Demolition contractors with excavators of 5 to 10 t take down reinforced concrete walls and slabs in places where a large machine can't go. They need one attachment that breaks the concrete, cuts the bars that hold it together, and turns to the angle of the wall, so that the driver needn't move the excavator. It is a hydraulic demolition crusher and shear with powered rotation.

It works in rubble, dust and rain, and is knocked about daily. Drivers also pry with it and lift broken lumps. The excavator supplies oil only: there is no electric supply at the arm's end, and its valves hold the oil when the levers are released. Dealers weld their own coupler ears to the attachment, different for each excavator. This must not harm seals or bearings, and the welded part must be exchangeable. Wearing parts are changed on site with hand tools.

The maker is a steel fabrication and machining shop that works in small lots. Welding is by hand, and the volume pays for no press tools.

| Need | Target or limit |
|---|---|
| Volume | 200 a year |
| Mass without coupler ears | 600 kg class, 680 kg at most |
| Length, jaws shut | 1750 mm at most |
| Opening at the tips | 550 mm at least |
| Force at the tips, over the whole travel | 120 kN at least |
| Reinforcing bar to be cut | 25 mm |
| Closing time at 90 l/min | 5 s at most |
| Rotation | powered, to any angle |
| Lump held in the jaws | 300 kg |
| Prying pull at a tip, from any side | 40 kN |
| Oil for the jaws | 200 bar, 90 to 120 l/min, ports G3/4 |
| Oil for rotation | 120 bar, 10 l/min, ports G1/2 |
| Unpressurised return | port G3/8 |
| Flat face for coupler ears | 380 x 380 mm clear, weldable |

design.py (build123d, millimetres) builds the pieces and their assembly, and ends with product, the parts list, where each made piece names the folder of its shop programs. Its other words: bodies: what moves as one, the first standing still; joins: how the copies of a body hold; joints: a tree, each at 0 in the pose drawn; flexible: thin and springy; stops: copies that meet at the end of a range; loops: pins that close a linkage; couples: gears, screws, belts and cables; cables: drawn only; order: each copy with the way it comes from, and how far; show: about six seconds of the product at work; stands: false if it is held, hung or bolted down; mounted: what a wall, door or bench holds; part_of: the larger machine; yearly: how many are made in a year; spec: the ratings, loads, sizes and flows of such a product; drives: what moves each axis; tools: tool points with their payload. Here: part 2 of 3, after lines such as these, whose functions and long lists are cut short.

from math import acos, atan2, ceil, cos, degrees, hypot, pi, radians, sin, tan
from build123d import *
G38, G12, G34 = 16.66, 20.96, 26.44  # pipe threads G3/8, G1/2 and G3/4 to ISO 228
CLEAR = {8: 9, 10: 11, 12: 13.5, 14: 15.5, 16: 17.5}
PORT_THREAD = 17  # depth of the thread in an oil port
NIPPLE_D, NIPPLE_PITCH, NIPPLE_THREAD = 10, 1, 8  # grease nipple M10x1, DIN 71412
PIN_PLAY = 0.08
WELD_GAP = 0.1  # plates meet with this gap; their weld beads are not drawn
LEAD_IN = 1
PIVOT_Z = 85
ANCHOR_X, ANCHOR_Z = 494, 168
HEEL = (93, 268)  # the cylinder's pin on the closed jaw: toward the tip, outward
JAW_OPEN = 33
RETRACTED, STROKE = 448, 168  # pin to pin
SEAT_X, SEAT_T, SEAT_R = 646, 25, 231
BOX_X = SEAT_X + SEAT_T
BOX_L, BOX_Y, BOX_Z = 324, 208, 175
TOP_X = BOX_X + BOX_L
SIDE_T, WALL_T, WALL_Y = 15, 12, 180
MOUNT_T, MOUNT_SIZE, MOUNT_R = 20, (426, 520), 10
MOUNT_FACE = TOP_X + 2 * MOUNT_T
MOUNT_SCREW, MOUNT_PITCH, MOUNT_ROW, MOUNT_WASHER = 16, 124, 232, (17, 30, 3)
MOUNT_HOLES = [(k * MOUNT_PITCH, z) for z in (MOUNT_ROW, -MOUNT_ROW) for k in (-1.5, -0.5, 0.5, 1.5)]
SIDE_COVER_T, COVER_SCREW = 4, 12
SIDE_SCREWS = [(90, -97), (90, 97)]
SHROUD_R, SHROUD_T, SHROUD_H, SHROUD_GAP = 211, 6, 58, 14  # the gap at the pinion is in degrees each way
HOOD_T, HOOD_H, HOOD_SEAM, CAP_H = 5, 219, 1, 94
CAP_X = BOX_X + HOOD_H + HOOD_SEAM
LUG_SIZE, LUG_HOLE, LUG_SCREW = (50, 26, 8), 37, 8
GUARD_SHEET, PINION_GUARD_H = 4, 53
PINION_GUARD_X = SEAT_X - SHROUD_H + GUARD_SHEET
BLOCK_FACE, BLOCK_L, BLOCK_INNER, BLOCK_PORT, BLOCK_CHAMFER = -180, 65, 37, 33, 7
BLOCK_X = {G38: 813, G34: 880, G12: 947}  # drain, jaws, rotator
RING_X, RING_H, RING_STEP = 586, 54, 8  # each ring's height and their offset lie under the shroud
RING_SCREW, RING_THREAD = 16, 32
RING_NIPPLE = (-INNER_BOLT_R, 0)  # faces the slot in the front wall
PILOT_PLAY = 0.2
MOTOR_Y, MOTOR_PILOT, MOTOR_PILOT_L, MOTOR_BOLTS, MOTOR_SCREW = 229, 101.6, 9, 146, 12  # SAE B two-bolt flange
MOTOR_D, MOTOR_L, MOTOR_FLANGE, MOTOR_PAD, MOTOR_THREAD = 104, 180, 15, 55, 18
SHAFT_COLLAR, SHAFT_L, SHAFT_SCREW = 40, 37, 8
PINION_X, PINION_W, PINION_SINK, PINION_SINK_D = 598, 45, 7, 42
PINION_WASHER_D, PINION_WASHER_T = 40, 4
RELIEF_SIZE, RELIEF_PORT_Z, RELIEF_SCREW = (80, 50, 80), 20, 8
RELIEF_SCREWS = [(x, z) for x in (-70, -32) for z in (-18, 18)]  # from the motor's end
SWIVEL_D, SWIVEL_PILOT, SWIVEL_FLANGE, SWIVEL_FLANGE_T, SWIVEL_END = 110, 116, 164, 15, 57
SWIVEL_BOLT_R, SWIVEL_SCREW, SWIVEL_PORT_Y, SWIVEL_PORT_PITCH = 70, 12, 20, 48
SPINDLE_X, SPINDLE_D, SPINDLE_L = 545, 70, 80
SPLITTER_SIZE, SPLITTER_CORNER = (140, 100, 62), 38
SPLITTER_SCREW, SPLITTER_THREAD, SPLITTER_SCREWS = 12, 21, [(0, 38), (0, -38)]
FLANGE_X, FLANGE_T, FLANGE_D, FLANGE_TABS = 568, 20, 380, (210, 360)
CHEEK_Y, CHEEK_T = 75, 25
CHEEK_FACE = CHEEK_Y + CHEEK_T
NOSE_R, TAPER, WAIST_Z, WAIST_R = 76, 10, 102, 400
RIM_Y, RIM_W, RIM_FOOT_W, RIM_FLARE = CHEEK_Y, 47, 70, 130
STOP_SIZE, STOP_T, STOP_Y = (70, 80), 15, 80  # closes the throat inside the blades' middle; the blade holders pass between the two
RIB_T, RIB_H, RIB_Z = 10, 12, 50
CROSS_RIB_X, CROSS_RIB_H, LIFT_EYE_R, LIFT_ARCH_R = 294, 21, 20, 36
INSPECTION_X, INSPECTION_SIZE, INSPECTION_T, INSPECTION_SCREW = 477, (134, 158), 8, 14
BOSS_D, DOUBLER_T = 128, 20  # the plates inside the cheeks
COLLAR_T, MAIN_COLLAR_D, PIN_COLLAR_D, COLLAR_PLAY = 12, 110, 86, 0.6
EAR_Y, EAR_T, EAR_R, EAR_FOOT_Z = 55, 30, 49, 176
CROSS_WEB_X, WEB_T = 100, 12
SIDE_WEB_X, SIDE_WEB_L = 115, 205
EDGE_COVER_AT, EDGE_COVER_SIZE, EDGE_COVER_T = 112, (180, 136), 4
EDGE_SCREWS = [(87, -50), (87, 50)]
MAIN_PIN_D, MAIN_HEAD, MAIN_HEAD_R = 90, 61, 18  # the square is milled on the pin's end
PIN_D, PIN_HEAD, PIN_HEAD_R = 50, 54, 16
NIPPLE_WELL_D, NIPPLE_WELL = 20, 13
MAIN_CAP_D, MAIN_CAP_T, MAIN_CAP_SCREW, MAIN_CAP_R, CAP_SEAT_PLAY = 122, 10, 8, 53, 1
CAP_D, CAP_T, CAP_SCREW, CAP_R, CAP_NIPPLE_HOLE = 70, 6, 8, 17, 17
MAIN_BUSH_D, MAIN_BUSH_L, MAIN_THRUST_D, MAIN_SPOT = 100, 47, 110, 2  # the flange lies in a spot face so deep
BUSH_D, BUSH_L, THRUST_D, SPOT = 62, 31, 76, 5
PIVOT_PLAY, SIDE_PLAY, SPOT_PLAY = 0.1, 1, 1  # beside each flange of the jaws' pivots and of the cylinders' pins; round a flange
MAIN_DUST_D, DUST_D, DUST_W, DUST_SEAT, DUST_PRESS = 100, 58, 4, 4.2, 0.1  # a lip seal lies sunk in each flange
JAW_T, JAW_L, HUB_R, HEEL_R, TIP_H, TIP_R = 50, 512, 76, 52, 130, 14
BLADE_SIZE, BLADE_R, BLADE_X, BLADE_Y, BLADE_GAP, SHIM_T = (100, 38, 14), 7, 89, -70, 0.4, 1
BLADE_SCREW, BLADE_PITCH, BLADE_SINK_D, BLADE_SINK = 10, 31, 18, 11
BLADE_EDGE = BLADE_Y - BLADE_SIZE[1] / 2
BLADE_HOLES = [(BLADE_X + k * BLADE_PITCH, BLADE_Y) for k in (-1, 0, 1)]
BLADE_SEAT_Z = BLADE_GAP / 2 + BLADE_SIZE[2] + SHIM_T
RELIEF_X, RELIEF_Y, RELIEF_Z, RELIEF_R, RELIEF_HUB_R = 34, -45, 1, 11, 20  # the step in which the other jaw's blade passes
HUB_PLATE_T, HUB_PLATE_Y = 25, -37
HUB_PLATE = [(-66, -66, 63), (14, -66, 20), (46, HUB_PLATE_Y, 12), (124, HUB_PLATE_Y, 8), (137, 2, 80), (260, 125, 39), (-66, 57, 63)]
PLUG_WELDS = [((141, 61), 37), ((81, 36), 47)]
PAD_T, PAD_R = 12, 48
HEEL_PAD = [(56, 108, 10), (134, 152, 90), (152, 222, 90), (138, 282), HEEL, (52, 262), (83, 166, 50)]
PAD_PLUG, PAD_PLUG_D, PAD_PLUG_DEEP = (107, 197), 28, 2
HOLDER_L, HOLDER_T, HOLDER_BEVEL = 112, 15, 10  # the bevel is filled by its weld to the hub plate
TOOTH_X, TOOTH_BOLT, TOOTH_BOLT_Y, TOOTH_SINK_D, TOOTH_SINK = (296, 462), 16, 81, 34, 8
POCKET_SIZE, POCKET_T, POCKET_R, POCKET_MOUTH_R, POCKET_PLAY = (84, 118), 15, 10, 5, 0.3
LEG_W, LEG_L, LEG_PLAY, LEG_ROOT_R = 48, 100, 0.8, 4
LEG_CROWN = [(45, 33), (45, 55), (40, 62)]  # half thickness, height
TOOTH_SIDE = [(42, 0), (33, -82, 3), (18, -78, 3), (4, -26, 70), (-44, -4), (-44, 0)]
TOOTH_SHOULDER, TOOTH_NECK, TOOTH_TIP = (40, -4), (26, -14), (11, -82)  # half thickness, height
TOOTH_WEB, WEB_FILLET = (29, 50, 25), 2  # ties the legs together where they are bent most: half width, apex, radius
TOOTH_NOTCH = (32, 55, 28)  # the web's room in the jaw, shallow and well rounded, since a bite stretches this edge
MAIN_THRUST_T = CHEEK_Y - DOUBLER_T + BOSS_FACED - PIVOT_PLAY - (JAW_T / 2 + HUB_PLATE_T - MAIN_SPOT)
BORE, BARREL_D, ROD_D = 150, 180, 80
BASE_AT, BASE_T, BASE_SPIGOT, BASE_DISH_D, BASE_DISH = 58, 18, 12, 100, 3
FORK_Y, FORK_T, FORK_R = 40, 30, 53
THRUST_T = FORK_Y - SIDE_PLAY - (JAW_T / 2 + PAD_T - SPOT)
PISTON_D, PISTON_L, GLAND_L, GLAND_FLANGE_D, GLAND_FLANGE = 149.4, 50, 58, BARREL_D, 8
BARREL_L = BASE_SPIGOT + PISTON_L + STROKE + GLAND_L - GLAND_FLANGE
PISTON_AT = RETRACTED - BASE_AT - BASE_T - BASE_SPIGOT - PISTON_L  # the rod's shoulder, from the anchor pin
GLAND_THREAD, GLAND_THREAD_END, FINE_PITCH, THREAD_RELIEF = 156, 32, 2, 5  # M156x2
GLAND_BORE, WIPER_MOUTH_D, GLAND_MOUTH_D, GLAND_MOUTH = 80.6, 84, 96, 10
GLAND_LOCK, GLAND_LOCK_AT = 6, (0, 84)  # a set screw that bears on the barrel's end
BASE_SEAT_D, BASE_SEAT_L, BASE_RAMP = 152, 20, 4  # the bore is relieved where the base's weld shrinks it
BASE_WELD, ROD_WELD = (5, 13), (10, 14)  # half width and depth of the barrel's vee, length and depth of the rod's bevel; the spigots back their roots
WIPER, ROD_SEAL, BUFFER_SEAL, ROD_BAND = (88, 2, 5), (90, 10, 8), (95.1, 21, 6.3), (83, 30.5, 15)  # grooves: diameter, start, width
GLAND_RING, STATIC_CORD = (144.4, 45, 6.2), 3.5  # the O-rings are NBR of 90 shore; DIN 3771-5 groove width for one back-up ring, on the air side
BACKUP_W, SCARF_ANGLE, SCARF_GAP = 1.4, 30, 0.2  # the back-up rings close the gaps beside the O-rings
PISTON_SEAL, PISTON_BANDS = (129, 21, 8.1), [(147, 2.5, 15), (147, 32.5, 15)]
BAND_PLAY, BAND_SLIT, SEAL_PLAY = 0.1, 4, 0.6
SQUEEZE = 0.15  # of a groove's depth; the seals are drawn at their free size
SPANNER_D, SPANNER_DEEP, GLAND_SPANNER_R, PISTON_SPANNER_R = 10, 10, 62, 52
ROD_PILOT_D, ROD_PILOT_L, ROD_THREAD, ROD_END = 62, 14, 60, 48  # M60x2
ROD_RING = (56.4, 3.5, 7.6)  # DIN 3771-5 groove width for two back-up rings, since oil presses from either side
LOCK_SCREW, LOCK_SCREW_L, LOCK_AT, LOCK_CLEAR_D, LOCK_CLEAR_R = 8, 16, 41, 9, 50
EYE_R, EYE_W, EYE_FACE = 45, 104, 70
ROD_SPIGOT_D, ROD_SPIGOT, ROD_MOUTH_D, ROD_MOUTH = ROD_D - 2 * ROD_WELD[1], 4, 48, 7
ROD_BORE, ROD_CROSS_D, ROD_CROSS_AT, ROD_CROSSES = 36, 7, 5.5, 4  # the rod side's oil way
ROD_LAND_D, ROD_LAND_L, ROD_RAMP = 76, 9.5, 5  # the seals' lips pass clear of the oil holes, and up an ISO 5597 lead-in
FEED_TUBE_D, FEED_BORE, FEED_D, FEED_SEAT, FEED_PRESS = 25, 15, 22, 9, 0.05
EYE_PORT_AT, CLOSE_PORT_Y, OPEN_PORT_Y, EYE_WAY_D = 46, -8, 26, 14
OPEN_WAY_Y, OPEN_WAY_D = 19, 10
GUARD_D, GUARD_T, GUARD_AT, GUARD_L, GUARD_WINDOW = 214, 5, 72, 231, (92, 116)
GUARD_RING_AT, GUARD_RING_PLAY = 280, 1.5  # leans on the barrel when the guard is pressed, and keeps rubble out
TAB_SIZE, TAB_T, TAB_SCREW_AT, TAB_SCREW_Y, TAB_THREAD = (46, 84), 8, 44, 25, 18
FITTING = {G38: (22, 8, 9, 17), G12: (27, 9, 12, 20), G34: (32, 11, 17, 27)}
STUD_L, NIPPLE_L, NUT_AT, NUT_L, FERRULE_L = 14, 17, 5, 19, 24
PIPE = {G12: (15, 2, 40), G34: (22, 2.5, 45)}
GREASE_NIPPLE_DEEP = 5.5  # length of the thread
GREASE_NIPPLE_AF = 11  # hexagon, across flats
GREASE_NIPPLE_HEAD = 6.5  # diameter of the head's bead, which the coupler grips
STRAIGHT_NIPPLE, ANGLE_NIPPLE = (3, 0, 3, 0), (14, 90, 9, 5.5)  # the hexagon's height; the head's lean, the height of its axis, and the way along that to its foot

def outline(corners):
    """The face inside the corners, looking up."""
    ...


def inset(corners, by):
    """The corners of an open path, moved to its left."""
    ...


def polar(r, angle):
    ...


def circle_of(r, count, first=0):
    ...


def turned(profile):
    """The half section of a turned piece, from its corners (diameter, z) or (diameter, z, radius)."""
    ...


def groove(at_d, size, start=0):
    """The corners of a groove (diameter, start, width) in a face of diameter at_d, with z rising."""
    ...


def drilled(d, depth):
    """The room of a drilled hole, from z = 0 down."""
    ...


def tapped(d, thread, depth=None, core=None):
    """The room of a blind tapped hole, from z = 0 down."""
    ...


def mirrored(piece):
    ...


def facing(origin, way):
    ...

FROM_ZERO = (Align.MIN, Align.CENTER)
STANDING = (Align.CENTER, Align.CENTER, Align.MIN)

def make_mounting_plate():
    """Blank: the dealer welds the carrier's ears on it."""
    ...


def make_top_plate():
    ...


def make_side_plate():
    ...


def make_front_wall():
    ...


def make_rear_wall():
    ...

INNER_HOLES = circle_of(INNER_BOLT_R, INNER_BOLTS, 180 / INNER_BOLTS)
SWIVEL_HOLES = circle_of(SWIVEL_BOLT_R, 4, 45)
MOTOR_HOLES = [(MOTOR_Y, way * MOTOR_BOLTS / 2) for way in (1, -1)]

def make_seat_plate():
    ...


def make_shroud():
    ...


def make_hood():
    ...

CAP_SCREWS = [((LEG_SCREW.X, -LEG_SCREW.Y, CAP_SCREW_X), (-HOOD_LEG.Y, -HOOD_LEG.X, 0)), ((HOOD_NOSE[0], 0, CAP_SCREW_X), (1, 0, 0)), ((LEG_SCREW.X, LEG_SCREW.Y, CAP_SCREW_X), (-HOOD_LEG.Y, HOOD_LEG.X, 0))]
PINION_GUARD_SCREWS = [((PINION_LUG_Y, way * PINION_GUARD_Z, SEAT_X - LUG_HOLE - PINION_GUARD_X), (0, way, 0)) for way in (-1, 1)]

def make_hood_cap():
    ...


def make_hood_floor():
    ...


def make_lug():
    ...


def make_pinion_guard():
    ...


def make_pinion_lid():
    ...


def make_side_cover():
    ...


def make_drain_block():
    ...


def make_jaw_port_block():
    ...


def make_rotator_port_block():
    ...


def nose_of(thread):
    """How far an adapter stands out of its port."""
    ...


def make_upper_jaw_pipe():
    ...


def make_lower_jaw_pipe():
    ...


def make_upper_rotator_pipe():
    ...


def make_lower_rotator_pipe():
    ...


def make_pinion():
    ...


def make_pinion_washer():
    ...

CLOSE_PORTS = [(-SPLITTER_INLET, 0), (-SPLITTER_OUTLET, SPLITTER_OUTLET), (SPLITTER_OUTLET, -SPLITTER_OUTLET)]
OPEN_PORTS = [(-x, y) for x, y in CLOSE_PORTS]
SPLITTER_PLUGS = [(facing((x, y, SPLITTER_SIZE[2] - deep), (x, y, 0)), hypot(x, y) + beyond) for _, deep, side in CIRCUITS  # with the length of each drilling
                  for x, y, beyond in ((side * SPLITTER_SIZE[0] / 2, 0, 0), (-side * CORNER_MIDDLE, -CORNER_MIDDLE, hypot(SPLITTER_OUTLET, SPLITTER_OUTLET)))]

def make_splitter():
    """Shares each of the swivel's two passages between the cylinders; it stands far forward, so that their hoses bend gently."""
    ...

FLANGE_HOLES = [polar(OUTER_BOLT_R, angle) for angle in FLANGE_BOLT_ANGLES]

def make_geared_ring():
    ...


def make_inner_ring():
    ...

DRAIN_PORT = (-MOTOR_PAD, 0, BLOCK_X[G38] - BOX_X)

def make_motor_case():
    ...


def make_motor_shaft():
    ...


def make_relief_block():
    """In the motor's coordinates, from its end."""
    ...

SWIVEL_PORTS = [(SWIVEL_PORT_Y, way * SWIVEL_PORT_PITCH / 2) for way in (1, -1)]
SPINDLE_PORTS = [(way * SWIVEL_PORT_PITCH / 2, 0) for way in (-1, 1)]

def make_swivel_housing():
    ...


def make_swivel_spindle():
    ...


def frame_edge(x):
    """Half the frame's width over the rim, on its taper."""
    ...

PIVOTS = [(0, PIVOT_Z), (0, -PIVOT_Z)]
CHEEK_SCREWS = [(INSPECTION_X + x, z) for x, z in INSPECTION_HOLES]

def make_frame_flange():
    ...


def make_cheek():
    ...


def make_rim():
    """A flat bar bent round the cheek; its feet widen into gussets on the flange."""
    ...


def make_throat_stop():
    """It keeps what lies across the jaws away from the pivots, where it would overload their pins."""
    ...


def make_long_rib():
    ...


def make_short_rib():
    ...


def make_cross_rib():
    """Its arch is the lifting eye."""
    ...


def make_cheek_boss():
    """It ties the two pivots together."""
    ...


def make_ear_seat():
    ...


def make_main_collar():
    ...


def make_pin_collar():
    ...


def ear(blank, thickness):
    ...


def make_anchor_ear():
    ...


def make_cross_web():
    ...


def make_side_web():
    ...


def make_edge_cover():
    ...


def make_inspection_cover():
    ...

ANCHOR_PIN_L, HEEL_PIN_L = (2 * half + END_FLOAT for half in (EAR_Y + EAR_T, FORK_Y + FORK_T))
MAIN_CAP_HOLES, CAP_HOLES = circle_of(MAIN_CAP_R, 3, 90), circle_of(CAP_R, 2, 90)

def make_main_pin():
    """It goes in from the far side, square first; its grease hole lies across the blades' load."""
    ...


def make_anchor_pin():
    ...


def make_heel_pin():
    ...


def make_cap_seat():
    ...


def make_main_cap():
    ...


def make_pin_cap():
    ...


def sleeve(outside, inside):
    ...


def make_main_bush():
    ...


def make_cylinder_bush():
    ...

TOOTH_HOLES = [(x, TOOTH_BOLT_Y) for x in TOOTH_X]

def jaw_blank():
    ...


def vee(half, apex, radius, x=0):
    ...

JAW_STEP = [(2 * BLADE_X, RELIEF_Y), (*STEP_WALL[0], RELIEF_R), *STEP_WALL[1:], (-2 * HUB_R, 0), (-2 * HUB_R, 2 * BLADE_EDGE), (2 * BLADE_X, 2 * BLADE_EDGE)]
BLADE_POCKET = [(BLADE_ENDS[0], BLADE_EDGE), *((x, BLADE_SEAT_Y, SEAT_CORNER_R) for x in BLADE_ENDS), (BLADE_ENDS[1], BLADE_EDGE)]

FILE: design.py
def make_jaw_plate():
    with BuildPart() as jaw:
        extrude(jaw_blank(), amount=JAW_T / 2, both=True)
        for corners, floor in ((JAW_STEP, RELIEF_Z), (BLADE_POCKET, BLADE_SEAT_Z), *((vee(*TOOTH_NOTCH, x), JAW_T / 2) for x in TOOTH_X)):
            with BuildSketch(Plane.XY.offset(floor)):
                add(outline(corners))
            extrude(amount=-JAW_T, mode=Mode.SUBTRACT)
        Hole(MAIN_BUSH_D / 2)
        with Locations(HEEL):
            Hole(BUSH_D / 2)
        with Locations(TOOTH_HOLES):
            Hole(CLEAR[TOOTH_BOLT] / 2)
        with Locations(BLADE_HOLES):
            Hole(CLEAR[BLADE_SCREW] / 2)
    return jaw.part


def bush_seat(d, depth, thrust_d, spot):
    """The room of a flanged bush, from z = 0 down: a spot face, and a bore with a lead-in."""
    spot_d = thrust_d + SPOT_PLAY
    return Solid.revolve(turned([(0, 0), (spot_d, 0), (spot_d, -spot), (d + 2 * LEAD_IN, -spot), (d, -spot - LEAD_IN), (d, -depth), (0, -depth)]), 360, Axis.Z)


def hub_plate_blank():
    with BuildSketch() as blank:
        add(outline(HUB_PLATE))
        for centre, d in PLUG_WELDS:
            with Locations(centre):
                Circle(d / 2, mode=Mode.SUBTRACT)
    return blank.sketch


def make_hub_plate():
    with BuildPart() as plate:
        extrude(hub_plate_blank(), amount=HUB_PLATE_T)
        with Locations((0, 0, HUB_PLATE_T)):
            add(bush_seat(MAIN_BUSH_D, HUB_PLATE_T, MAIN_THRUST_D, MAIN_SPOT), mode=Mode.SUBTRACT)
    return plate.part


def make_mirrored_hub_plate():
    return mirrored(make_hub_plate())


def heel_pad_blank():
    with BuildSketch() as blank:
        add(outline(HEEL_PAD))
        with Locations(HEEL):
            Circle(PAD_R)
    return blank.sketch


def make_heel_pad():
    with BuildPart() as pad:
        extrude(heel_pad_blank(), amount=PAD_T)
        with Locations((*HEEL, PAD_T)):
            add(bush_seat(BUSH_D, PAD_T, THRUST_D, SPOT), mode=Mode.SUBTRACT)
        with Locations((*PAD_PLUG, PAD_T)):
            Hole(PAD_PLUG_D / 2, PAD_PLUG_DEEP)  # the dimple of a filled plug weld
    return pad.part


def make_mirrored_heel_pad():
    return mirrored(make_heel_pad())


def make_tooth_pocket():
    half, inner, floor = POCKET_SIZE[0] / 2, LEG_W / 2 + POCKET_PLAY, LEG_L + 2 * LEG_PLAY
    with BuildPart() as pocket:
        extrude(outline([(half, LEG_PLAY), (half, POCKET_SIZE[1], POCKET_R), (-half, POCKET_SIZE[1], POCKET_R), (-half, LEG_PLAY),
                         (-inner, LEG_PLAY, POCKET_MOUTH_R), (-inner, floor), (inner, floor), (inner, LEG_PLAY, POCKET_MOUTH_R)]), amount=POCKET_T)
    return pocket.part


HOLDER_TOP = HUB_PLATE_Y - WELD_GAP


def holder_blank():
    """Its back follows the hub plate."""
    (x0, y0, _), (x1, y1, radius), _ = inset(HUB_PLATE[1:4], -WELD_GAP)
    left, right = BLADE_X - HOLDER_L / 2, BLADE_X + HOLDER_L / 2
    return outline([(left, BLADE_EDGE), (right, BLADE_EDGE), (right, HOLDER_TOP, 5), (x1, y1, radius), (left, y0 + (y1 - y0) * (left - x0) / (x1 - x0))])


def make_blade_holder():
    with BuildPart() as holder:
        extrude(holder_blank(), amount=HOLDER_T)
        with BuildSketch(Plane.YZ):
            Polygon((HOLDER_TOP, HOLDER_T - HOLDER_BEVEL), (HOLDER_TOP, HOLDER_T), (HOLDER_TOP - HOLDER_BEVEL, HOLDER_T), align=None)
        extrude(amount=2 * BLADE_X, mode=Mode.SUBTRACT)
        with Locations([(*hole, HOLDER_T) for hole in BLADE_HOLES]):
            CounterBoreHole(CLEAR[BLADE_SCREW] / 2, BLADE_SINK_D / 2, BLADE_SINK)
    return holder.part


def make_blade():
    """A square-edged shear blade; it is turned over to use each of its four edges."""
    with BuildPart() as blade:
        with BuildSketch():
            RectangleRounded(*BLADE_SIZE[:2], BLADE_R)
        extrude(amount=BLADE_SIZE[2])
        with GridLocations(BLADE_PITCH, 0, len(BLADE_HOLES), 1):
            Hole(BLADE_SCREW / 2)
    return blade.part


def make_blade_shim():
    with BuildPart() as shim:
        with BuildSketch():
            RectangleRounded(BLADE_SIZE[0] - 1, BLADE_SIZE[1] - 1, BLADE_R)
        extrude(amount=SHIM_T)
        with GridLocations(BLADE_PITCH, 0, len(BLADE_HOLES), 1):
            Hole(CLEAR[BLADE_SCREW] / 2)
    return shim.part


LEG_FACE = JAW_T / 2 + POCKET_T


def tooth_casting():
    flank = [TOOTH_TIP, TOOTH_NECK, TOOTH_SHOULDER, (LEG_FACE, 0), *LEG_CROWN, (LEG_FACE, LEG_L)]
    leg = [(-LEG_W / 2, 0, LEG_ROOT_R), (-LEG_W / 2, LEG_L)]
    front, apex, back = vee(*TOOTH_WEB)
    with BuildPart() as slot:
        extrude(outline([(LEG_L, 0), (*front, 2 * WEB_FILLET), apex, (*back, 2 * WEB_FILLET), (-LEG_L, 0), (-LEG_L, 2 * LEG_L), (LEG_L, 2 * LEG_L)]), amount=JAW_T / 2 + LEG_PLAY, both=True)
        fillet(slot.edges().filter_by(Plane.XY), WEB_FILLET)
    with BuildPart() as tooth:
        extrude(outline(TOOTH_SIDE + leg + [(-x, *rest) for x, *rest in leg[::-1]]), amount=LEG_L, both=True)
        with BuildSketch(Plane.ZY):
            add(outline(flank + [(-z, *rest) for z, *rest in flank[::-1]]))
        extrude(amount=LEG_L, both=True, mode=Mode.INTERSECT)
        add(slot.part, mode=Mode.SUBTRACT)
    return tooth.part


def make_tooth():
    with BuildPart() as tooth:
        add(tooth_casting())
        with Locations((0, TOOTH_BOLT_Y)):
            Hole(CLEAR[TOOTH_BOLT] / 2)
        with Locations([(0, TOOTH_BOLT_Y, way * LEG_FACE) for way in (1, -1)]):
            Hole(TOOTH_SINK_D / 2, TOOTH_SINK)
    return tooth.part


# ---- Cylinder: outside and inside profiles as (diameter, z), with z rising toward the jaw ----
BARREL_THREAD_L = GLAND_THREAD_END - GLAND_FLANGE
BARREL = ([(BARREL_D, 0), (BARREL_D, BARREL_L - BASE_WELD[0]), (BARREL_D - 2 * BASE_WELD[1], BARREL_L)],
          [(GLAND_THREAD, 0), *groove(GLAND_THREAD, (GLAND_THREAD + 1, BARREL_THREAD_L, THREAD_RELIEF))[:3], (BORE + 3.8, BARREL_THREAD_L + THREAD_RELIEF), (BORE, BARREL_THREAD_L + THREAD_RELIEF + 5),
           (BORE, BARREL_L - BASE_SEAT_L - BASE_RAMP), (BASE_SEAT_D, BARREL_L - BASE_SEAT_L), (BASE_SEAT_D, BARREL_L)])
BASE_SPIGOT_D = BASE_SEAT_D - PILOT_PLAY
BASE = ([(BASE_SPIGOT_D - 2 * LEAD_IN, -BASE_SPIGOT), (BASE_SPIGOT_D, LEAD_IN - BASE_SPIGOT), (BASE_SPIGOT_D, 0), (BARREL_D - 2 * BASE_WELD[1], 0), (BARREL_D, BASE_WELD[0]), (BARREL_D, BASE_T - 2), (BARREL_D - 4, BASE_T)],
        [(BASE_DISH_D, -BASE_SPIGOT), (BASE_DISH_D, BASE_DISH - BASE_SPIGOT), (0, BASE_DISH - BASE_SPIGOT), (0, BASE_T)])
GLAND_PILOT_D, GLAND_NECK_D = BORE - PIN_PLAY, GLAND_THREAD - 2 * FINE_PITCH
GLAND_GROOVES = [WIPER, ROD_SEAL, BUFFER_SEAL, ROD_BAND]
GLAND = ([(GLAND_FLANGE_D - 2, 0), (GLAND_FLANGE_D, 1), (GLAND_FLANGE_D, GLAND_FLANGE), *groove(GLAND_THREAD, (GLAND_NECK_D, GLAND_FLANGE, THREAD_RELIEF))[1:], (GLAND_THREAD, GLAND_THREAD_END - 2),
          (GLAND_NECK_D, GLAND_THREAD_END), (GLAND_PILOT_D, GLAND_THREAD_END), *groove(GLAND_PILOT_D, GLAND_RING), (GLAND_PILOT_D, GLAND_L - 3), (GLAND_PILOT_D - 2, GLAND_L)],
         [(WIPER_MOUTH_D, 0), (WIPER_MOUTH_D, WIPER[1]), *[corner for size in GLAND_GROOVES for corner in groove(GLAND_BORE, size)][1:],
          (GLAND_BORE, GLAND_L - GLAND_MOUTH), (GLAND_MOUTH_D, GLAND_L - GLAND_MOUTH), (GLAND_MOUTH_D, GLAND_L)])
PISTON_GROOVES = [PISTON_BANDS[0], PISTON_SEAL, PISTON_BANDS[1]]
PISTON = ([(PISTON_D - 2, 0), (PISTON_D, 1), *(corner for size in PISTON_GROOVES for corner in groove(PISTON_D, size)), (PISTON_D, PISTON_L - 1), (PISTON_D - 2, PISTON_L)],
          [(ROD_PILOT_D + 1.5, 0), (ROD_PILOT_D, 2), (ROD_PILOT_D, ROD_PILOT_L + THREAD_RELIEF), (ROD_THREAD, ROD_PILOT_L + THREAD_RELIEF), (ROD_THREAD, PISTON_L)])
ROD_START, ROD_TIP = EYE_FACE - ROD_SPIGOT, PISTON_AT + ROD_END
ROD_SEAT_D, ROD_NECK_D, ROD_RUN_D = ROD_PILOT_D - PIN_PLAY, ROD_THREAD - 2 * FINE_PITCH, ROD_D - PIN_PLAY / 2
ROD = ([(ROD_SPIGOT_D - PILOT_PLAY - 1, ROD_START), (ROD_SPIGOT_D - PILOT_PLAY, ROD_START + 0.5), (ROD_SPIGOT_D - PILOT_PLAY, EYE_FACE), (ROD_RUN_D, EYE_FACE + ROD_WELD[0]),
        (ROD_RUN_D, PISTON_AT - ROD_LAND_L - ROD_RAMP), (ROD_LAND_D, PISTON_AT - ROD_LAND_L), (ROD_LAND_D, PISTON_AT),
        (ROD_SEAT_D, PISTON_AT), *groove(ROD_SEAT_D, ROD_RING, PISTON_AT), *groove(ROD_SEAT_D, (ROD_NECK_D, ROD_PILOT_L, THREAD_RELIEF), PISTON_AT)[:3], (ROD_THREAD, PISTON_AT + ROD_PILOT_L + THREAD_RELIEF),
        (ROD_THREAD, ROD_TIP - 2), (ROD_NECK_D, ROD_TIP)],
       [(ROD_MOUTH_D, ROD_START), (ROD_MOUTH_D, ROD_START + ROD_MOUTH), (ROD_BORE, ROD_START + ROD_MOUTH), (ROD_BORE, PISTON_AT), (FEED_TUBE_D + PILOT_PLAY, PISTON_AT), (FEED_TUBE_D + PILOT_PLAY, ROD_TIP)])
FEED_START = ROD_START - FEED_SEAT + 0.5
FEED = ([(FEED_D - 1, FEED_START), (FEED_D + FEED_PRESS, FEED_START + 1.5), (FEED_D + FEED_PRESS, ROD_START), (FEED_TUBE_D, ROD_START), (FEED_TUBE_D, ROD_TIP)],
        [(FEED_BORE, FEED_START), (FEED_BORE, ROD_TIP)])
GLAND_SPANNER, PISTON_SPANNER = circle_of(GLAND_SPANNER_R, 4), circle_of(PISTON_SPANNER_R, 2, 90)


def make_barrel():
    return sleeve(*BARREL)


def make_barrel_base():
    return sleeve(*BASE)


def fork_ear_blank():
    return outline([(-FORK_R, WELD_GAP - BASE_AT), (FORK_R, WELD_GAP - BASE_AT), (FORK_R, FORK_R, FORK_R), (-FORK_R, FORK_R, FORK_R)])


def make_fork_ear():
    return ear(fork_ear_blank(), FORK_T)


def make_gland():
    with BuildPart() as gland:
        add(sleeve(*GLAND))
        with Locations([facing(hole, (0, 0, -1)) for hole in GLAND_SPANNER]):
            add(drilled(SPANNER_D, SPANNER_DEEP), mode=Mode.SUBTRACT)
        with Locations(GLAND_LOCK_AT):
            Hole(GLAND_LOCK / 2)
    return gland.part


def make_piston():
    with BuildPart() as piston:
        add(sleeve(*PISTON))
        with Locations([(*hole, PISTON_L) for hole in PISTON_SPANNER]):
            add(drilled(SPANNER_D, SPANNER_DEEP), mode=Mode.SUBTRACT)
        with Locations(facing((PISTON_D / 2, 0, LOCK_AT), (1, 0, 0))):  # the lock screw lies under a guide band
            add(drilled(LOCK_CLEAR_D, PISTON_D / 2 - LOCK_CLEAR_R), mode=Mode.SUBTRACT)
            Hole(LOCK_SCREW / 2, PISTON_D / 2)
    return piston.part


def make_rod():
    with BuildPart() as rod:
        add(sleeve(*ROD))
        with Locations([facing((x, y, PISTON_AT - ROD_CROSS_AT), (x, y, 0)) for x, y in circle_of(ROD_LAND_D / 2, ROD_CROSSES)]):
            Hole(ROD_CROSS_D / 2, (ROD_LAND_D - FEED_TUBE_D) / 2)
    return rod.part


def make_feed_tube():
    return sleeve(*FEED)


EYE_PORTS = [(CLOSE_PORT_Y, EYE_R + 6), (OPEN_PORT_Y, EYE_R + 4)]  # with the depth of each oil way


def eye_blank():
    return outline([(-EYE_R, -EYE_R, EYE_R), (EYE_R, -EYE_R, EYE_R), (EYE_R, EYE_FACE), (-EYE_R, EYE_FACE)])


def make_rod_eye():
    with BuildPart() as eye:
        with BuildSketch(Plane.XZ):
            add(eye_blank())
        extrude(amount=EYE_W / 2, both=True)
        with Locations([facing((0, way * EYE_W / 2, 0), (0, way, 0)) for way in (1, -1)]):
            add(bush_seat(BUSH_D, EYE_W / 2, THRUST_D, SPOT), mode=Mode.SUBTRACT)
        with Locations((0, 0, EYE_FACE)):
            Hole(ROD_SPIGOT_D / 2, ROD_SPIGOT)
            Hole(FEED_D / 2, ROD_SPIGOT + FEED_SEAT)
            add(drilled(FEED_BORE, EYE_FACE - EYE_PORT_AT + 2), mode=Mode.SUBTRACT)
            with Locations((0, OPEN_WAY_Y)):
                add(drilled(OPEN_WAY_D, EYE_FACE - EYE_PORT_AT), mode=Mode.SUBTRACT)
        for y, depth in EYE_PORTS:
            with Locations(facing((-EYE_R, y, EYE_PORT_AT), (-1, 0, 0))):
                add(tapped(G38, PORT_THREAD), mode=Mode.SUBTRACT)
                add(drilled(EYE_WAY_D, depth), mode=Mode.SUBTRACT)
        with Locations([facing((EYE_R, way * TAB_SCREW_Y, TAB_SCREW_AT), (1, 0, 0)) for way in (1, -1)]):
            add(tapped(COVER_SCREW, TAB_THREAD), mode=Mode.SUBTRACT)
    return eye.part


def make_rod_guard():
    return washer(GUARD_D - 2 * GUARD_T, GUARD_D, GUARD_L)


def make_guard_ring():
    return washer(BARREL_D + 2 * GUARD_RING_PLAY, GUARD_D - 2 * (GUARD_T + WELD_GAP), TAB_T)


def make_guard_end():
    with BuildPart() as end:
        with BuildSketch():
            Circle(GUARD_D / 2 - GUARD_T - WELD_GAP)
            RectangleRounded(*GUARD_WINDOW, 3, mode=Mode.SUBTRACT)
        extrude(amount=TAB_T)
    return end.part


TAB_HOLES = [(GUARD_AT - TAB_SCREW_AT, way * TAB_SCREW_Y) for way in (1, -1)]


def make_guard_tab():
    with BuildPart() as tab:
        with BuildSketch():
            Rectangle(*TAB_SIZE, align=FROM_ZERO)
            fillet(vertices().group_by(Axis.X)[-1], 8)
            with Locations(TAB_HOLES):
                Circle(CLEAR[COVER_SCREW] / 2, mode=Mode.SUBTRACT)
        extrude(amount=TAB_T)
    return tab.part


# ---- Standard parts ----
def washer(bore, d, thickness):
    with BuildPart() as ring:
        with BuildSketch():
            Circle(d / 2)
            Circle(bore / 2, mode=Mode.SUBTRACT)
        extrude(amount=thickness)
    return ring.part


def hexagon(flats, height, z=0):
    with BuildPart() as prism:
        with BuildSketch(Plane.XY.offset(z)):
            RegularPolygon(flats / 2, 6, major_radius=False)
        extrude(amount=height)
        edge = 0.05 * flats
        revolve(turned([(0, z), (flats - 0.2, z), (1.17 * flats, z + edge), (1.17 * flats, z + height - edge), (flats - 0.2, z + height), (0, z + height)]), Axis.Z, mode=Mode.INTERSECT)
    return prism.part


def shank(d, length):
    return [(0, -length), (d - 1.2, -length), (d, 0.6 - length), (d, 0)]


def socket_screw(d, length):
    head, key = {8: (13, 6), 10: (16, 8), 12: (18, 10), 14: (21, 12), 16: (24, 14)}[d]
    return keyed([*shank(d, length), (head, 0), (head, 0.9 * d), (0.88 * head, d), (0, d)], key, 0.55 * d)


def keyed(profile, key, depth):
    with BuildPart() as screw:
        revolve(turned(profile), Axis.Z)
        with BuildSketch(Plane.XY.offset(profile[-1][1])):
            RegularPolygon(key / 2, 6, major_radius=False)
        extrude(amount=-depth, mode=Mode.SUBTRACT)
    return screw.part


def make_button_screw():
    return keyed([*shank(8, 16), (14, 0), (14, 0.7), (11, 3), (6.5, 4.4), (0, 4.4)], 5, 2.6)


def make_lock_screw():
    return keyed([*shank(LOCK_SCREW, LOCK_SCREW_L), (0, 0)], 4, 4.5)


def make_gland_screw():
    return keyed([*shank(GLAND_LOCK, GLAND_FLANGE), (0, 0)], 3, 3.1)


def make_port_plug():
    return keyed([*shank(G38, 12), (22, 0), (22, 3.5), (21, 4), (0, 4)], 8, 7.5)


def hexagon_bolt(d, length):
    flats, height = {8: (13, 5.3), 12: (18, 7.5), 16: (24, 10)}[d]
    with BuildPart() as bolt:
        revolve(turned([*shank(d, length), (0, 0)]), Axis.Z)
        add(hexagon(flats, height))
    return bolt.part


def make_nut():
    with BuildPart() as nut:
        add(hexagon(24, 14.8))
        Hole(8)
    return nut.part


def o_ring(bore, cord):
    with BuildPart() as ring:
        Torus((bore + cord) / 2, cord / 2)
    return ring.part


def grease_nipple(body, angle, z, out):
    lean = radians(angle)
    along = (sin(lean), 0, cos(lean))
    with BuildPart() as nipple:
        Cylinder(NIPPLE_D / 2, GREASE_NIPPLE_DEEP, align=(Align.CENTER, Align.CENTER, Align.MAX))
        chamfer(nipple.edges().group_by(Axis.Z)[0], 0.6)
        with BuildSketch():
            RegularPolygon(GREASE_NIPPLE_AF / 2, 6, major_radius=False, rotation=30)  # a flat faces +x
        extrude(amount=body)
        with BuildSketch(Plane(origin=(0, 0, z), x_dir=(along[2], 0, -along[0]), z_dir=(0, -1, 0))):  # half the head
            Polygon((0, 0), (3, 0), (3, out), (2.45, out + 1.4), (2.45, out + 2.8), (GREASE_NIPPLE_HEAD / 2, out + 3.8), (GREASE_NIPPLE_HEAD / 2, out + 4.9), (1.6, out + 7.5), (0, out + 7.5), align=None)
        revolve(axis=Axis((0, 0, z), along))
        with Locations(Plane(origin=(0, 0, z), x_dir=(along[2], 0, -along[0]), z_dir=along).offset(out + 7.5)):
            Cylinder(1, 1, mode=Mode.SUBTRACT)
            with Locations((0, 0, -0.9)):
                Sphere(0.9)  # the ball that closes it
        with Locations((0, 0, -GREASE_NIPPLE_DEEP)):
            Cylinder(1.25, GREASE_NIPPLE_DEEP + z, align=(Align.CENTER, Align.CENTER, Align.MIN), mode=Mode.SUBTRACT)
    return nipple.part


def u_cup(bore, d, width):
    """A lip seal; its lips open toward +z."""
    lip, free = (d - bore) / 3, bore - SQUEEZE * (d - bore)
    return sleeve([(d, 0), (d, width), (d - lip, width), ((d + bore) / 2, 0.6 * width)], [(bore, 0), (free, 0.3 * width), (free, width), (bore + lip, width)])


def dust_seal(pin, d):
    """It stands on the floor of its seat, lips outward."""
    return u_cup(pin - PIN_PLAY, d + DUST_PRESS, DUST_W)


def guide_band(bore, d, width):
    with BuildPart() as ring:
        add(washer(bore, d, width))
        with Locations(Rot(0, 0, 90)):
            Box(d, BAND_SLIT, width, align=(Align.MIN, Align.CENTER, Align.MIN), mode=Mode.SUBTRACT)
    return ring.part


def backup_ring(bore, d):
    with BuildPart() as ring:
        add(washer(bore, d, BACKUP_W))
        with Locations(Pos(0, 0, BACKUP_W / 2) * Rot(SCARF_ANGLE, 0, 0)):
            Box(d, 4 * BACKUP_W, SCARF_GAP, align=(Align.MIN, Align.CENTER, Align.CENTER), mode=Mode.SUBTRACT)
    return ring.part


def adapter(thread):
    flats, height, bore, _ = FITTING[thread]
    with BuildPart() as body:
        revolve(turned([*shank(thread, STUD_L), (thread, height + NIPPLE_L), (0, height + NIPPLE_L)]), Axis.Z)
        add(hexagon(flats, height))
        Hole(bore / 2)
    return body.part


def port_cap(thread):
    """It stands on its adapter's origin."""
    flats, height, _, _ = FITTING[thread]
    with BuildPart() as cap:
        add(hexagon(flats, NUT_L - 4, height + NUT_AT))
        with Locations((0, 0, height + NUT_AT + 1)):
            Cylinder(flats / 2 - 1, NUT_L + 2, align=STANDING)
        Hole(thread / 2, height + NIPPLE_L)
    return cap.part


def pipe_nut(thread):
    """It stands on its adapter's origin; the ring that bites the pipe and its sealing sleeve are drawn as one with it"""
    flats, height, _, _ = FITTING[thread]
    with BuildPart() as nut:
        add(hexagon(flats, NUT_L, height + NUT_AT))
        Hole(thread / 2, nose_of(thread))
        Hole(PIPE[thread][0] / 2)
    return nut.part


def fitting_length(thread):
    return FITTING[thread][1] + NUT_AT + NUT_L + FERRULE_L


def hose_end(thread):
    """Swivel nut and crimped ferrule; it stands on its adapter's origin."""
    flats, height, bore, hose = FITTING[thread]
    neck, end = height + NUT_AT + NUT_L, fitting_length(thread)
    with BuildPart() as body:
        add(hexagon(flats, NUT_L, height + NUT_AT))
        revolve(turned([(0, neck), (hose, neck), (hose, neck + 3), (hose + 5, neck + 5), (hose + 5, end), (0, end)]), Axis.Z)
        Hole(thread / 2, height + NIPPLE_L)
        Hole(bore / 2)
    return body.part


# ---- The linkage ----
def heel_at(opening):
    """The upper heel pin's x and z."""
    x, z = polar(hypot(*HEEL), 180 - opening - degrees(atan2(HEEL[1], HEEL[0])))
    return x, z + PIVOT_Z


def cylinder_at(opening):
    """The cylinder's length and its angle to the tool's axis."""
    x, z = heel_at(opening)
    return hypot(ANCHOR_X - x, z - ANCHOR_Z), degrees(atan2(z - ANCHOR_Z, ANCHOR_X - x))


def opening_at(length):
    lever, base = hypot(*HEEL), hypot(ANCHOR_X, ANCHOR_Z - PIVOT_Z)
    between = degrees(acos((lever ** 2 + base ** 2 - length ** 2) / (2 * lever * base)))
    return 180 - degrees(atan2(HEEL[1], HEEL[0])) - degrees(atan2(ANCHOR_Z - PIVOT_Z, ANCHOR_X)) - between


LENGTH, SLANT = cylinder_at(JAW_OPEN)
JAW_SHUT, JAW_WIDE = opening_at(RETRACTED + STROKE), opening_at(RETRACTED)


# ---- Places, in the tool's frame ----
def across(x, y=0, z=0):
    """For a piece that lies across the tool's axis: its X along y, its Z along x."""
    return Plane(origin=(x, y, z), x_dir=(0, 1, 0), z_dir=(1, 0, 0)).location


def upright(y, x=0, z=0):
    """For a plate parallel to the cheeks: its X along x, its Y along z; it grows from y toward -y."""
    return Plane(origin=(x, y, z), x_dir=(1, 0, 0), z_dir=(0, -1, 0)).location


OVER = Rot(180, 0, 0)
BOTH = [Location(), OVER]  # upper and lower; for the cheeks, near and far
ALONG_PIN = Rot(-90, 0, 0)  # takes a piece's Z to y
JAWS = [half * Plane(origin=(0, 0, PIVOT_Z), x_dir=(-cos(radians(JAW_OPEN)), 0, sin(radians(JAW_OPEN))), z_dir=(0, 1, 0)).location for half in BOTH]
RODS = [half * Pos(ANCHOR_X, 0, ANCHOR_Z) * Rot(0, SLANT - 90, 0) for half in BOTH]
FORKS = [rod * Pos(0, 0, LENGTH) * Rot(0, 0, turn) for rod, turn in zip(RODS, (0, 180))]  # both collars face the same side
BASES = [fork * Pos(0, 0, -BASE_AT - BASE_T) for fork in FORKS]
BARRELS = [base * Pos(0, 0, -BARREL_L) for base in BASES]
GLANDS = [barrel * Pos(0, 0, -GLAND_FLANGE) for barrel in BARRELS]
PISTONS = [rod * Pos(0, 0, PISTON_AT) for rod in RODS]
TABS = [rod * Pos(EYE_R, 0, GUARD_AT) * Rot(0, 90, 0) for rod in RODS]
TEETH = [jaw * Pos(x, 0) for jaw in JAWS for x in TOOTH_X]
TOOTH_BOLTS = [tooth * Pos(0, TOOTH_BOLT_Y) * turn for tooth, turn in zip(TEETH, (OVER, OVER, Location(), Location()))]  # all heads on the same side
MAIN_PINS = [Pos(0, -CHEEK_FACE, z) * ALONG_PIN for _, z in PIVOTS]
ANCHOR_PINS = [Pos(ANCHOR_X, -EAR_Y - EAR_T, way * ANCHOR_Z) * ALONG_PIN * Rot(0, 0, 90) for way in (1, -1)]
HEEL_PINS = [fork * Pos(0, -FORK_Y - FORK_T) * ALONG_PIN for fork in FORKS]
CAP_SEATS = [place * Pos(0, 0, 2 * CHEEK_FACE) for place in MAIN_PINS]
MAIN_CAPS = [seat * Pos(0, 0, COLLAR_T) for seat in CAP_SEATS]
PIN_CAPS = [place * Pos(0, 0, ANCHOR_PIN_L) for place in ANCHOR_PINS] + [place * Pos(0, 0, HEEL_PIN_L) for place in HEEL_PINS]
MAIN_BUSHES = [jaw * side * Pos(0, 0, MAIN_SPOT - JAW_T / 2 - HUB_PLATE_T) for jaw in JAWS for side in BOTH]
BUSHES = [jaw * Pos(HEEL) * side * Pos(0, 0, SPOT - JAW_T / 2 - PAD_T) for jaw in JAWS for side in BOTH] + [rod * ALONG_PIN * side * Pos(0, 0, SPOT - EYE_W / 2) for rod in RODS for side in BOTH]
CHEEKS = [side * upright(-CHEEK_FACE) for side in BOTH]  # on the outer face
SIDE_WEBS = [half * Pos(SIDE_WEB_X, 0, frame_edge(SIDE_WEB_X)) * Rot(0, TAPER, 0) for half in BOTH]  # on the outer face
THROAT_STOPS = [across(-NOSE_R - STOP_T, side * STOP_Y) for side in (-1, 1)]  # on the rims' fronts
SIDES = [half * Pos(BOX_X, 0, BOX_Z) for half in BOTH]
BLOCKS = {thread: [Pos(x, BLOCK_FACE, BOX_Z), Pos(x, BLOCK_FACE, -BOX_Z) * Rot(0, 180, 0)] for thread, x in BLOCK_X.items()}
MOTOR = across(BOX_X, MOTOR_Y)
SHAFT = MOTOR * Rot(0, 0, 180)
PINION = SHAFT * Pos(0, 0, PINION_X - BOX_X)
RELIEF = MOTOR * Pos(MOTOR_PAD, 0, MOTOR_L)
SPLITTER = across(CROSS_WEB_X + WEB_T)

LUG_SCREWS = [across(PINION_GUARD_X) * facing(*screw) for screw in PINION_GUARD_SCREWS] + [across(CAP_X) * facing(*screw) for screw in CAP_SCREWS]
LUGS = [Plane(origin=screw.position, x_dir=(way, 0, 0), z_dir=screw.z_axis.direction).location * Pos(-LUG_HOLE, 0, -sheet - LUG_SIZE[2])
        for screw, way, sheet in zip(LUG_SCREWS, (-1, -1, 1, 1, 1), 2 * [GUARD_SHEET] + 3 * [HOOD_T])]
OUTER_PORTS = {thread: [block * facing((0, 0, BLOCK_PORT), (0, -1, 0)) for block in blocks] for thread, blocks in BLOCKS.items()}
INNER_PORTS = {thread: [block * Pos(0, BLOCK_INNER) * OVER for block in blocks] for thread, blocks in BLOCKS.items()}
SWIVEL_INLETS = [across(BOX_X + SWIVEL_END, *port) for port in SWIVEL_PORTS]
RELIEF_INLETS = [RELIEF * Pos(RELIEF_SIZE[1] / 2, way * RELIEF_PORT_Z) for way in (1, -1)]
MOTOR_DRAIN = MOTOR * facing(DRAIN_PORT, (-1, 0, 0))
SPINDLE_OUTLETS = [across(SPINDLE_X, *port) * OVER for port in SPINDLE_PORTS]
SPLITTER_PORTS = [SPLITTER * Pos(*port, SPLITTER_SIZE[2]) for pair in zip(CLOSE_PORTS, OPEN_PORTS) for port in pair]
SPLITTER_INLETS, SPLITTER_OUTLETS = SPLITTER_PORTS[:2], SPLITTER_PORTS[2:]
PLUGS = [SPLITTER * plug for plug, _ in SPLITTER_PLUGS]
EYE_INLETS = [rod * facing((-EYE_R, y, EYE_PORT_AT), (-1, 0, 0)) for rod in RODS for y, _ in EYE_PORTS]
PIPES = {size: [Pos((port * Pos(0, 0, nose_of(size))).position) for port in INNER_PORTS[size]] for size in PIPE}
JAW_PIPE_ENDS, ROTATOR_PIPE_ENDS = INNER_PORTS[G34] + SWIVEL_INLETS, INNER_PORTS[G12] + RELIEF_INLETS
FEED_HOSE_ENDS, CYLINDER_HOSE_ENDS = SPINDLE_OUTLETS + SPLITTER_INLETS, SPLITTER_OUTLETS + EYE_INLETS
DRAIN_HOSE_ENDS = [INNER_PORTS[G38][0], MOTOR_DRAIN]

BARREL_FOOT = (BASES[1] * Pos(-BARREL_D / 2, 0, BASE_T - 2)).position
LEAN = degrees(atan2(-BARREL_FOOT.Z - MOUNT_SIZE[1] / 2, MOUNT_FACE - BARREL_FOOT.X))
TOOL = Rot(0, LEAN, 0) * Pos(-MOUNT_FACE, 0, MOUNT_SIZE[1] / 2)
TOOL = Pos(-TOOL.position.X, 0, 0) * TOOL


def copies(piece, places):
    return [TOOL * place * piece for place in places]


def seal_places(places, size):
    return [place * Pos(0, 0, size[1] + SEAL_PLAY / 2) for place in places]


if __name__ == "__main__":
    assembly = Compound(children=[
        *copies(make_seat_plate(), [across(SEAT_X)]),  # Seat plate
        *copies(make_side_plate(), [Pos(BOX_X, 0, BOX_Z - SIDE_T), Pos(BOX_X, 0, -BOX_Z)]),  # Side plate
        *copies(make_front_wall(), [upright(-WALL_Y, BOX_X)]),  # Front wall
        *copies(make_rear_wall(), [upright(WALL_Y + WALL_T, BOX_X)]),  # Rear wall
        *copies(make_top_plate(), [across(TOP_X)]),  # Top plate
        *copies(make_mounting_plate(), [across(TOP_X + MOUNT_T)]),  # Mounting plate
        *copies(socket_screw(MOUNT_SCREW, 60), [across(MOUNT_FACE, *hole) for hole in MOUNT_HOLES]),  # Mounting screw
        *copies(washer(*MOUNT_WASHER), [across(TOP_X, *hole) * OVER for hole in MOUNT_HOLES]),  # Mounting washer
        *copies(make_nut(), [across(TOP_X - MOUNT_WASHER[2], *hole) * OVER for hole in MOUNT_HOLES]),  # Mounting nut
        *copies(make_shroud(), [across(SEAT_X - SHROUD_H)]),  # Shroud
        *copies(make_hood(), [across(BOX_X)]),  # Hood
        *copies(make_hood_cap(), [across(CAP_X)]),  # Hood cap
        *copies(make_hood_floor(), [across(CAP_X + CAP_H)]),  # Hood floor
        *copies(make_lug(), LUGS),  # Lug
        *copies(make_pinion_guard(), [across(PINION_GUARD_X)]),  # Pinion guard
        *copies(make_pinion_lid(), [across(PINION_GUARD_X - GUARD_SHEET)]),  # Pinion lid
        *copies(make_button_screw(), LUG_SCREWS),  # Button screw
        *copies(make_side_cover(), SIDES),  # Side cover
        *copies(socket_screw(COVER_SCREW, 16), [side * Pos(*hole, SIDE_COVER_T) for side in SIDES for hole in SIDE_SCREWS]),  # Cover screw
        *copies(make_drain_block(), BLOCKS[G38]),  # Drain block
        *copies(make_jaw_port_block(), BLOCKS[G34]),  # Jaw port block
        *copies(make_rotator_port_block(), BLOCKS[G12]),  # Rotator port block
        *copies(adapter(G38), DRAIN_HOSE_ENDS + OUTER_PORTS[G38]),  # Drain adapter
        *copies(adapter(G34), JAW_PIPE_ENDS + OUTER_PORTS[G34] + FEED_HOSE_ENDS),  # Large adapter
        *copies(adapter(G12), ROTATOR_PIPE_ENDS + OUTER_PORTS[G12]),  # Adapter
        *copies(adapter(G38), CYLINDER_HOSE_ENDS),  # Cylinder adapter
        *copies(hose_end(G38), DRAIN_HOSE_ENDS),  # Drain hose end
        *copies(hose_end(G34), FEED_HOSE_ENDS),  # Large hose end
        *copies(hose_end(G38), CYLINDER_HOSE_ENDS),  # Hose end
        *copies(make_upper_jaw_pipe(), PIPES[G34][:1]),  # Upper jaw pipe
        *copies(make_lower_jaw_pipe(), PIPES[G34][1:]),  # Lower jaw pipe
        *copies(make_upper_rotator_pipe(), PIPES[G12][:1]),  # Upper rotator pipe
        *copies(make_lower_rotator_pipe(), PIPES[G12][1:]),  # Lower rotator pipe
        *copies(pipe_nut(G34), JAW_PIPE_ENDS),  # Jaw pipe nut
        *copies(pipe_nut(G12), ROTATOR_PIPE_ENDS),  # Rotator pipe nut
        *copies(port_cap(G38), OUTER_PORTS[G38]),  # Drain cap
        *copies(port_cap(G34), OUTER_PORTS[G34]),  # Jaw port cap
        *copies(port_cap(G12), OUTER_PORTS[G12]),  # Rotator port cap
        *copies(make_port_plug(), [INNER_PORTS[G38][1], *PLUGS]),  # Port plug
        *copies(make_inner_ring(), [across(RING_X)]),  # Inner ring
        *copies(make_geared_ring(), [across(RING_X)]),  # Geared ring
        *copies(socket_screw(RING_SCREW, 50), [across(BOX_X, *hole) for hole in INNER_HOLES]),  # Ring screw
        *copies(grease_nipple(*ANGLE_NIPPLE), [across(BOX_X, *RING_NIPPLE) * Rot(0, 0, 180)]),  # Ring nipple
        *copies(make_motor_case(), [MOTOR]),  # Motor case
        *copies(make_motor_shaft(), [SHAFT]),  # Motor shaft
        *copies(socket_screw(MOTOR_SCREW, 30), [across(BOX_X + MOTOR_FLANGE, *hole) for hole in MOTOR_HOLES]),  # Motor screw
        *copies(make_relief_block(), [RELIEF]),  # Relief block
        *copies(socket_screw(RELIEF_SCREW, 60), [RELIEF * facing((RELIEF_SIZE[1], z, x), (1, 0, 0)) for x, z in RELIEF_SCREWS]),  # Relief screw
        *copies(make_pinion(), [PINION]),  # Pinion
        *copies(make_pinion_washer(), [PINION * Pos(0, 0, PINION_SINK - PINION_WASHER_T)]),  # Pinion washer
        *copies(hexagon_bolt(SHAFT_SCREW, 20), [PINION * Pos(0, 0, PINION_SINK - PINION_WASHER_T) * OVER]),  # Pinion screw
        *copies(make_swivel_housing(), [across(BOX_X)]),  # Swivel housing
        *copies(make_swivel_spindle(), [across(SPINDLE_X)]),  # Swivel spindle
        *copies(socket_screw(SWIVEL_SCREW, 35), [across(BOX_X + SWIVEL_FLANGE_T, *hole) for hole in SWIVEL_HOLES]),  # Swivel screw
        *copies(make_splitter(), [SPLITTER]),  # Splitter
        *copies(socket_screw(SPLITTER_SCREW, 30), [across(CROSS_WEB_X, *hole) * OVER for hole in SPLITTER_SCREWS]),  # Splitter screw
        *copies(make_frame_flange(), [across(FLANGE_X)]),  # Frame flange
        *copies(hexagon_bolt(RING_SCREW, 45), [across(FLANGE_X, *hole) * OVER for hole in FLANGE_HOLES]),  # Flange bolt
        *copies(make_cheek(), [cheek * Pos(0, 0, -CHEEK_T) for cheek in CHEEKS]),  # Cheek
        *copies(make_rim(), [side * upright(-RIM_Y) for side in BOTH]),  # Rim
        *copies(make_throat_stop(), THROAT_STOPS),  # Throat stop
        *copies(make_cross_rib(), [cheek * Plane.YZ.offset(CROSS_RIB_X).location for cheek in CHEEKS]),  # Cross rib
        *copies(make_long_rib(), [cheek * Pos(CROSS_RIB_X, z - RIB_T / 2) * Rot(90, 180, 0) for cheek in CHEEKS for z in (RIB_Z, -RIB_Z)]),  # Long rib
        *copies(make_short_rib(), [cheek * Pos(CROSS_RIB_X + RIB_T, z + RIB_T / 2) * Rot(90, 0, 0) for cheek in CHEEKS for z in (RIB_Z, -RIB_Z)]),  # Short rib
        *copies(make_cheek_boss(), [cheek * Pos(0, 0, -CHEEK_T - DOUBLER_T) for cheek in CHEEKS]),  # Cheek boss
        *copies(make_ear_seat(), [half * upright(y) for half in BOTH for y in (DOUBLER_T - CHEEK_Y, CHEEK_Y)]),  # Ear seat
        *copies(make_main_collar(), [place * OVER for place in MAIN_PINS]),  # Main collar
        *copies(make_cap_seat(), CAP_SEATS),  # Cap seat
        *copies(make_pin_collar(), [place * OVER for place in ANCHOR_PINS + HEEL_PINS]),  # Pin collar
        *copies(make_anchor_ear(), [half * upright(y, ANCHOR_X, ANCHOR_Z) for half in BOTH for y in (-EAR_Y, EAR_Y + EAR_T)]),  # Anchor ear
        *copies(make_cross_web(), [across(CROSS_WEB_X)]),  # Cross web
        *copies(make_side_web(), [web * Pos(0, 0, -WEB_T) for web in SIDE_WEBS]),  # Side web
        *copies(make_edge_cover(), SIDE_WEBS),  # Edge cover
        *copies(socket_screw(COVER_SCREW, 16), [web * Pos(*hole, EDGE_COVER_T) for web in SIDE_WEBS for hole in EDGE_SCREWS]),  # Cover screw
        *copies(make_inspection_cover(), [cheek * Pos(INSPECTION_X, 0) for cheek in CHEEKS]),  # Inspection cover
        *copies(washer(15, 28, 2.5), [cheek * Pos(*hole, INSPECTION_T) for cheek in CHEEKS for hole in CHEEK_SCREWS]),  # Inspection washer
        *copies(socket_screw(INSPECTION_SCREW, 30), [cheek * Pos(*hole, INSPECTION_T + 2.5) for cheek in CHEEKS for hole in CHEEK_SCREWS]),  # Inspection screw
        *copies(make_main_pin(), MAIN_PINS),  # Main pin
        *copies(make_anchor_pin(), ANCHOR_PINS),  # Anchor pin
        *copies(make_heel_pin(), HEEL_PINS),  # Heel pin
        *copies(make_main_cap(), MAIN_CAPS),  # Main cap
        *copies(make_pin_cap(), PIN_CAPS),  # Pin cap
        *copies(socket_screw(MAIN_CAP_SCREW, 20), [cap * Pos(*hole, MAIN_CAP_T) for cap in MAIN_CAPS for hole in MAIN_CAP_HOLES]),  # Main cap screw
        *copies(socket_screw(CAP_SCREW, 20), [cap * Pos(*hole, CAP_T) for cap in PIN_CAPS for hole in CAP_HOLES]),  # Cap screw
        *copies(grease_nipple(*STRAIGHT_NIPPLE), [place * Pos(0, 0, NIPPLE_WELL - COLLAR_T) * OVER for place in MAIN_PINS] + PIN_CAPS),  # Grease nipple
        *copies(make_main_bush(), MAIN_BUSHES),  # Main bush
        *copies(make_cylinder_bush(), BUSHES),  # Cylinder bush
        *copies(dust_seal(MAIN_PIN_D, MAIN_DUST_D), [place * Pos(0, 0, DUST_SEAT - MAIN_THRUST_T) * OVER for place in MAIN_BUSHES]),  # Main dust ring
        *copies(dust_seal(PIN_D, DUST_D), [place * Pos(0, 0, DUST_SEAT - THRUST_T) * OVER for place in BUSHES]),  # Dust ring
        *copies(make_jaw_plate(), JAWS),  # Jaw plate
        *copies(make_hub_plate(), [jaw * Pos(0, 0, JAW_T / 2) for jaw in JAWS]),  # Hub plate
        *copies(make_mirrored_hub_plate(), [jaw * Pos(0, 0, -JAW_T / 2) for jaw in JAWS]),  # Mirrored hub plate
        *copies(make_heel_pad(), [jaw * Pos(0, 0, JAW_T / 2) for jaw in JAWS]),  # Heel pad
        *copies(make_mirrored_heel_pad(), [jaw * Pos(0, 0, -JAW_T / 2) for jaw in JAWS]),  # Mirrored heel pad
        *copies(make_tooth_pocket(), [tooth * Pos(0, 0, z) for tooth in TEETH for z in (-LEG_FACE, JAW_T / 2)]),  # Tooth pocket
        *copies(make_blade_holder(), [jaw * Pos(0, 0, JAW_T / 2) for jaw in JAWS]),  # Blade holder
        *copies(make_blade_shim(), [jaw * Pos(BLADE_X, BLADE_Y, BLADE_SEAT_Z - SHIM_T) for jaw in JAWS]),  # Blade shim
        *copies(make_blade(), [jaw * Pos(BLADE_X, BLADE_Y, BLADE_GAP / 2) for jaw in JAWS]),  # Blade
        *copies(socket_screw(BLADE_SCREW, 25), [jaw * Pos(*hole, JAW_T / 2 + HOLDER_T - BLADE_SINK) for jaw in JAWS for hole in BLADE_HOLES]),  # Blade screw
        *copies(make_tooth(), TEETH),  # Tooth
        *copies(hexagon_bolt(TOOTH_BOLT, 80), [bolt * Pos(0, 0, LEG_FACE - TOOTH_SINK) for bolt in TOOTH_BOLTS]),  # Tooth bolt
        *copies(make_nut(), [bolt * OVER * Pos(0, 0, LEG_FACE - TOOTH_SINK) for bolt in TOOTH_BOLTS]),  # Tooth nut
        *copies(make_barrel(), BARRELS),  # Barrel
        *copies(make_barrel_base(), BASES),  # Barrel base
        *copies(make_fork_ear(), [fork * upright(y) for fork in FORKS for y in (-FORK_Y, FORK_Y + FORK_T)]),  # Fork ear
        *copies(make_gland(), GLANDS),  # Gland
        *copies(make_gland_screw(), [gland * Pos(GLAND_LOCK_AT) * OVER for gland in GLANDS]),  # Gland screw
        *copies(u_cup(ROD_RUN_D, WIPER[0], WIPER[2] - SEAL_PLAY), [place * Pos(0, 0, WIPER[2] - SEAL_PLAY) * OVER for place in seal_places(GLANDS, WIPER)]),  # Wiper
        *copies(u_cup(ROD_RUN_D, ROD_SEAL[0], ROD_SEAL[2] - SEAL_PLAY), seal_places(GLANDS, ROD_SEAL)),  # Rod seal
        *copies(u_cup(ROD_RUN_D, BUFFER_SEAL[0], BUFFER_SEAL[2] - SEAL_PLAY), seal_places(GLANDS, BUFFER_SEAL)),  # Buffer seal
        *copies(guide_band(ROD_D + BAND_PLAY, ROD_BAND[0], ROD_BAND[2] - SEAL_PLAY), seal_places(GLANDS, ROD_BAND)),  # Rod guide band
        *copies(o_ring(round(GLAND_RING[0]), STATIC_CORD), [gland * Pos(0, 0, GLAND_RING[1] + (GLAND_RING[2] + BACKUP_W) / 2) for gland in GLANDS]),  # Gland O-ring
        *copies(backup_ring(GLAND_RING[0], BORE), [gland * Pos(0, 0, GLAND_RING[1]) for gland in GLANDS]),  # Gland backup ring
        *copies(make_rod_eye(), RODS),  # Rod eye
        *copies(make_rod(), RODS),  # Rod
        *copies(make_feed_tube(), RODS),  # Feed tube
        *copies(o_ring(round(ROD_RING[0]), STATIC_CORD), [piston * Pos(0, 0, ROD_RING[1] + ROD_RING[2] / 2) for piston in PISTONS]),  # Piston O-ring
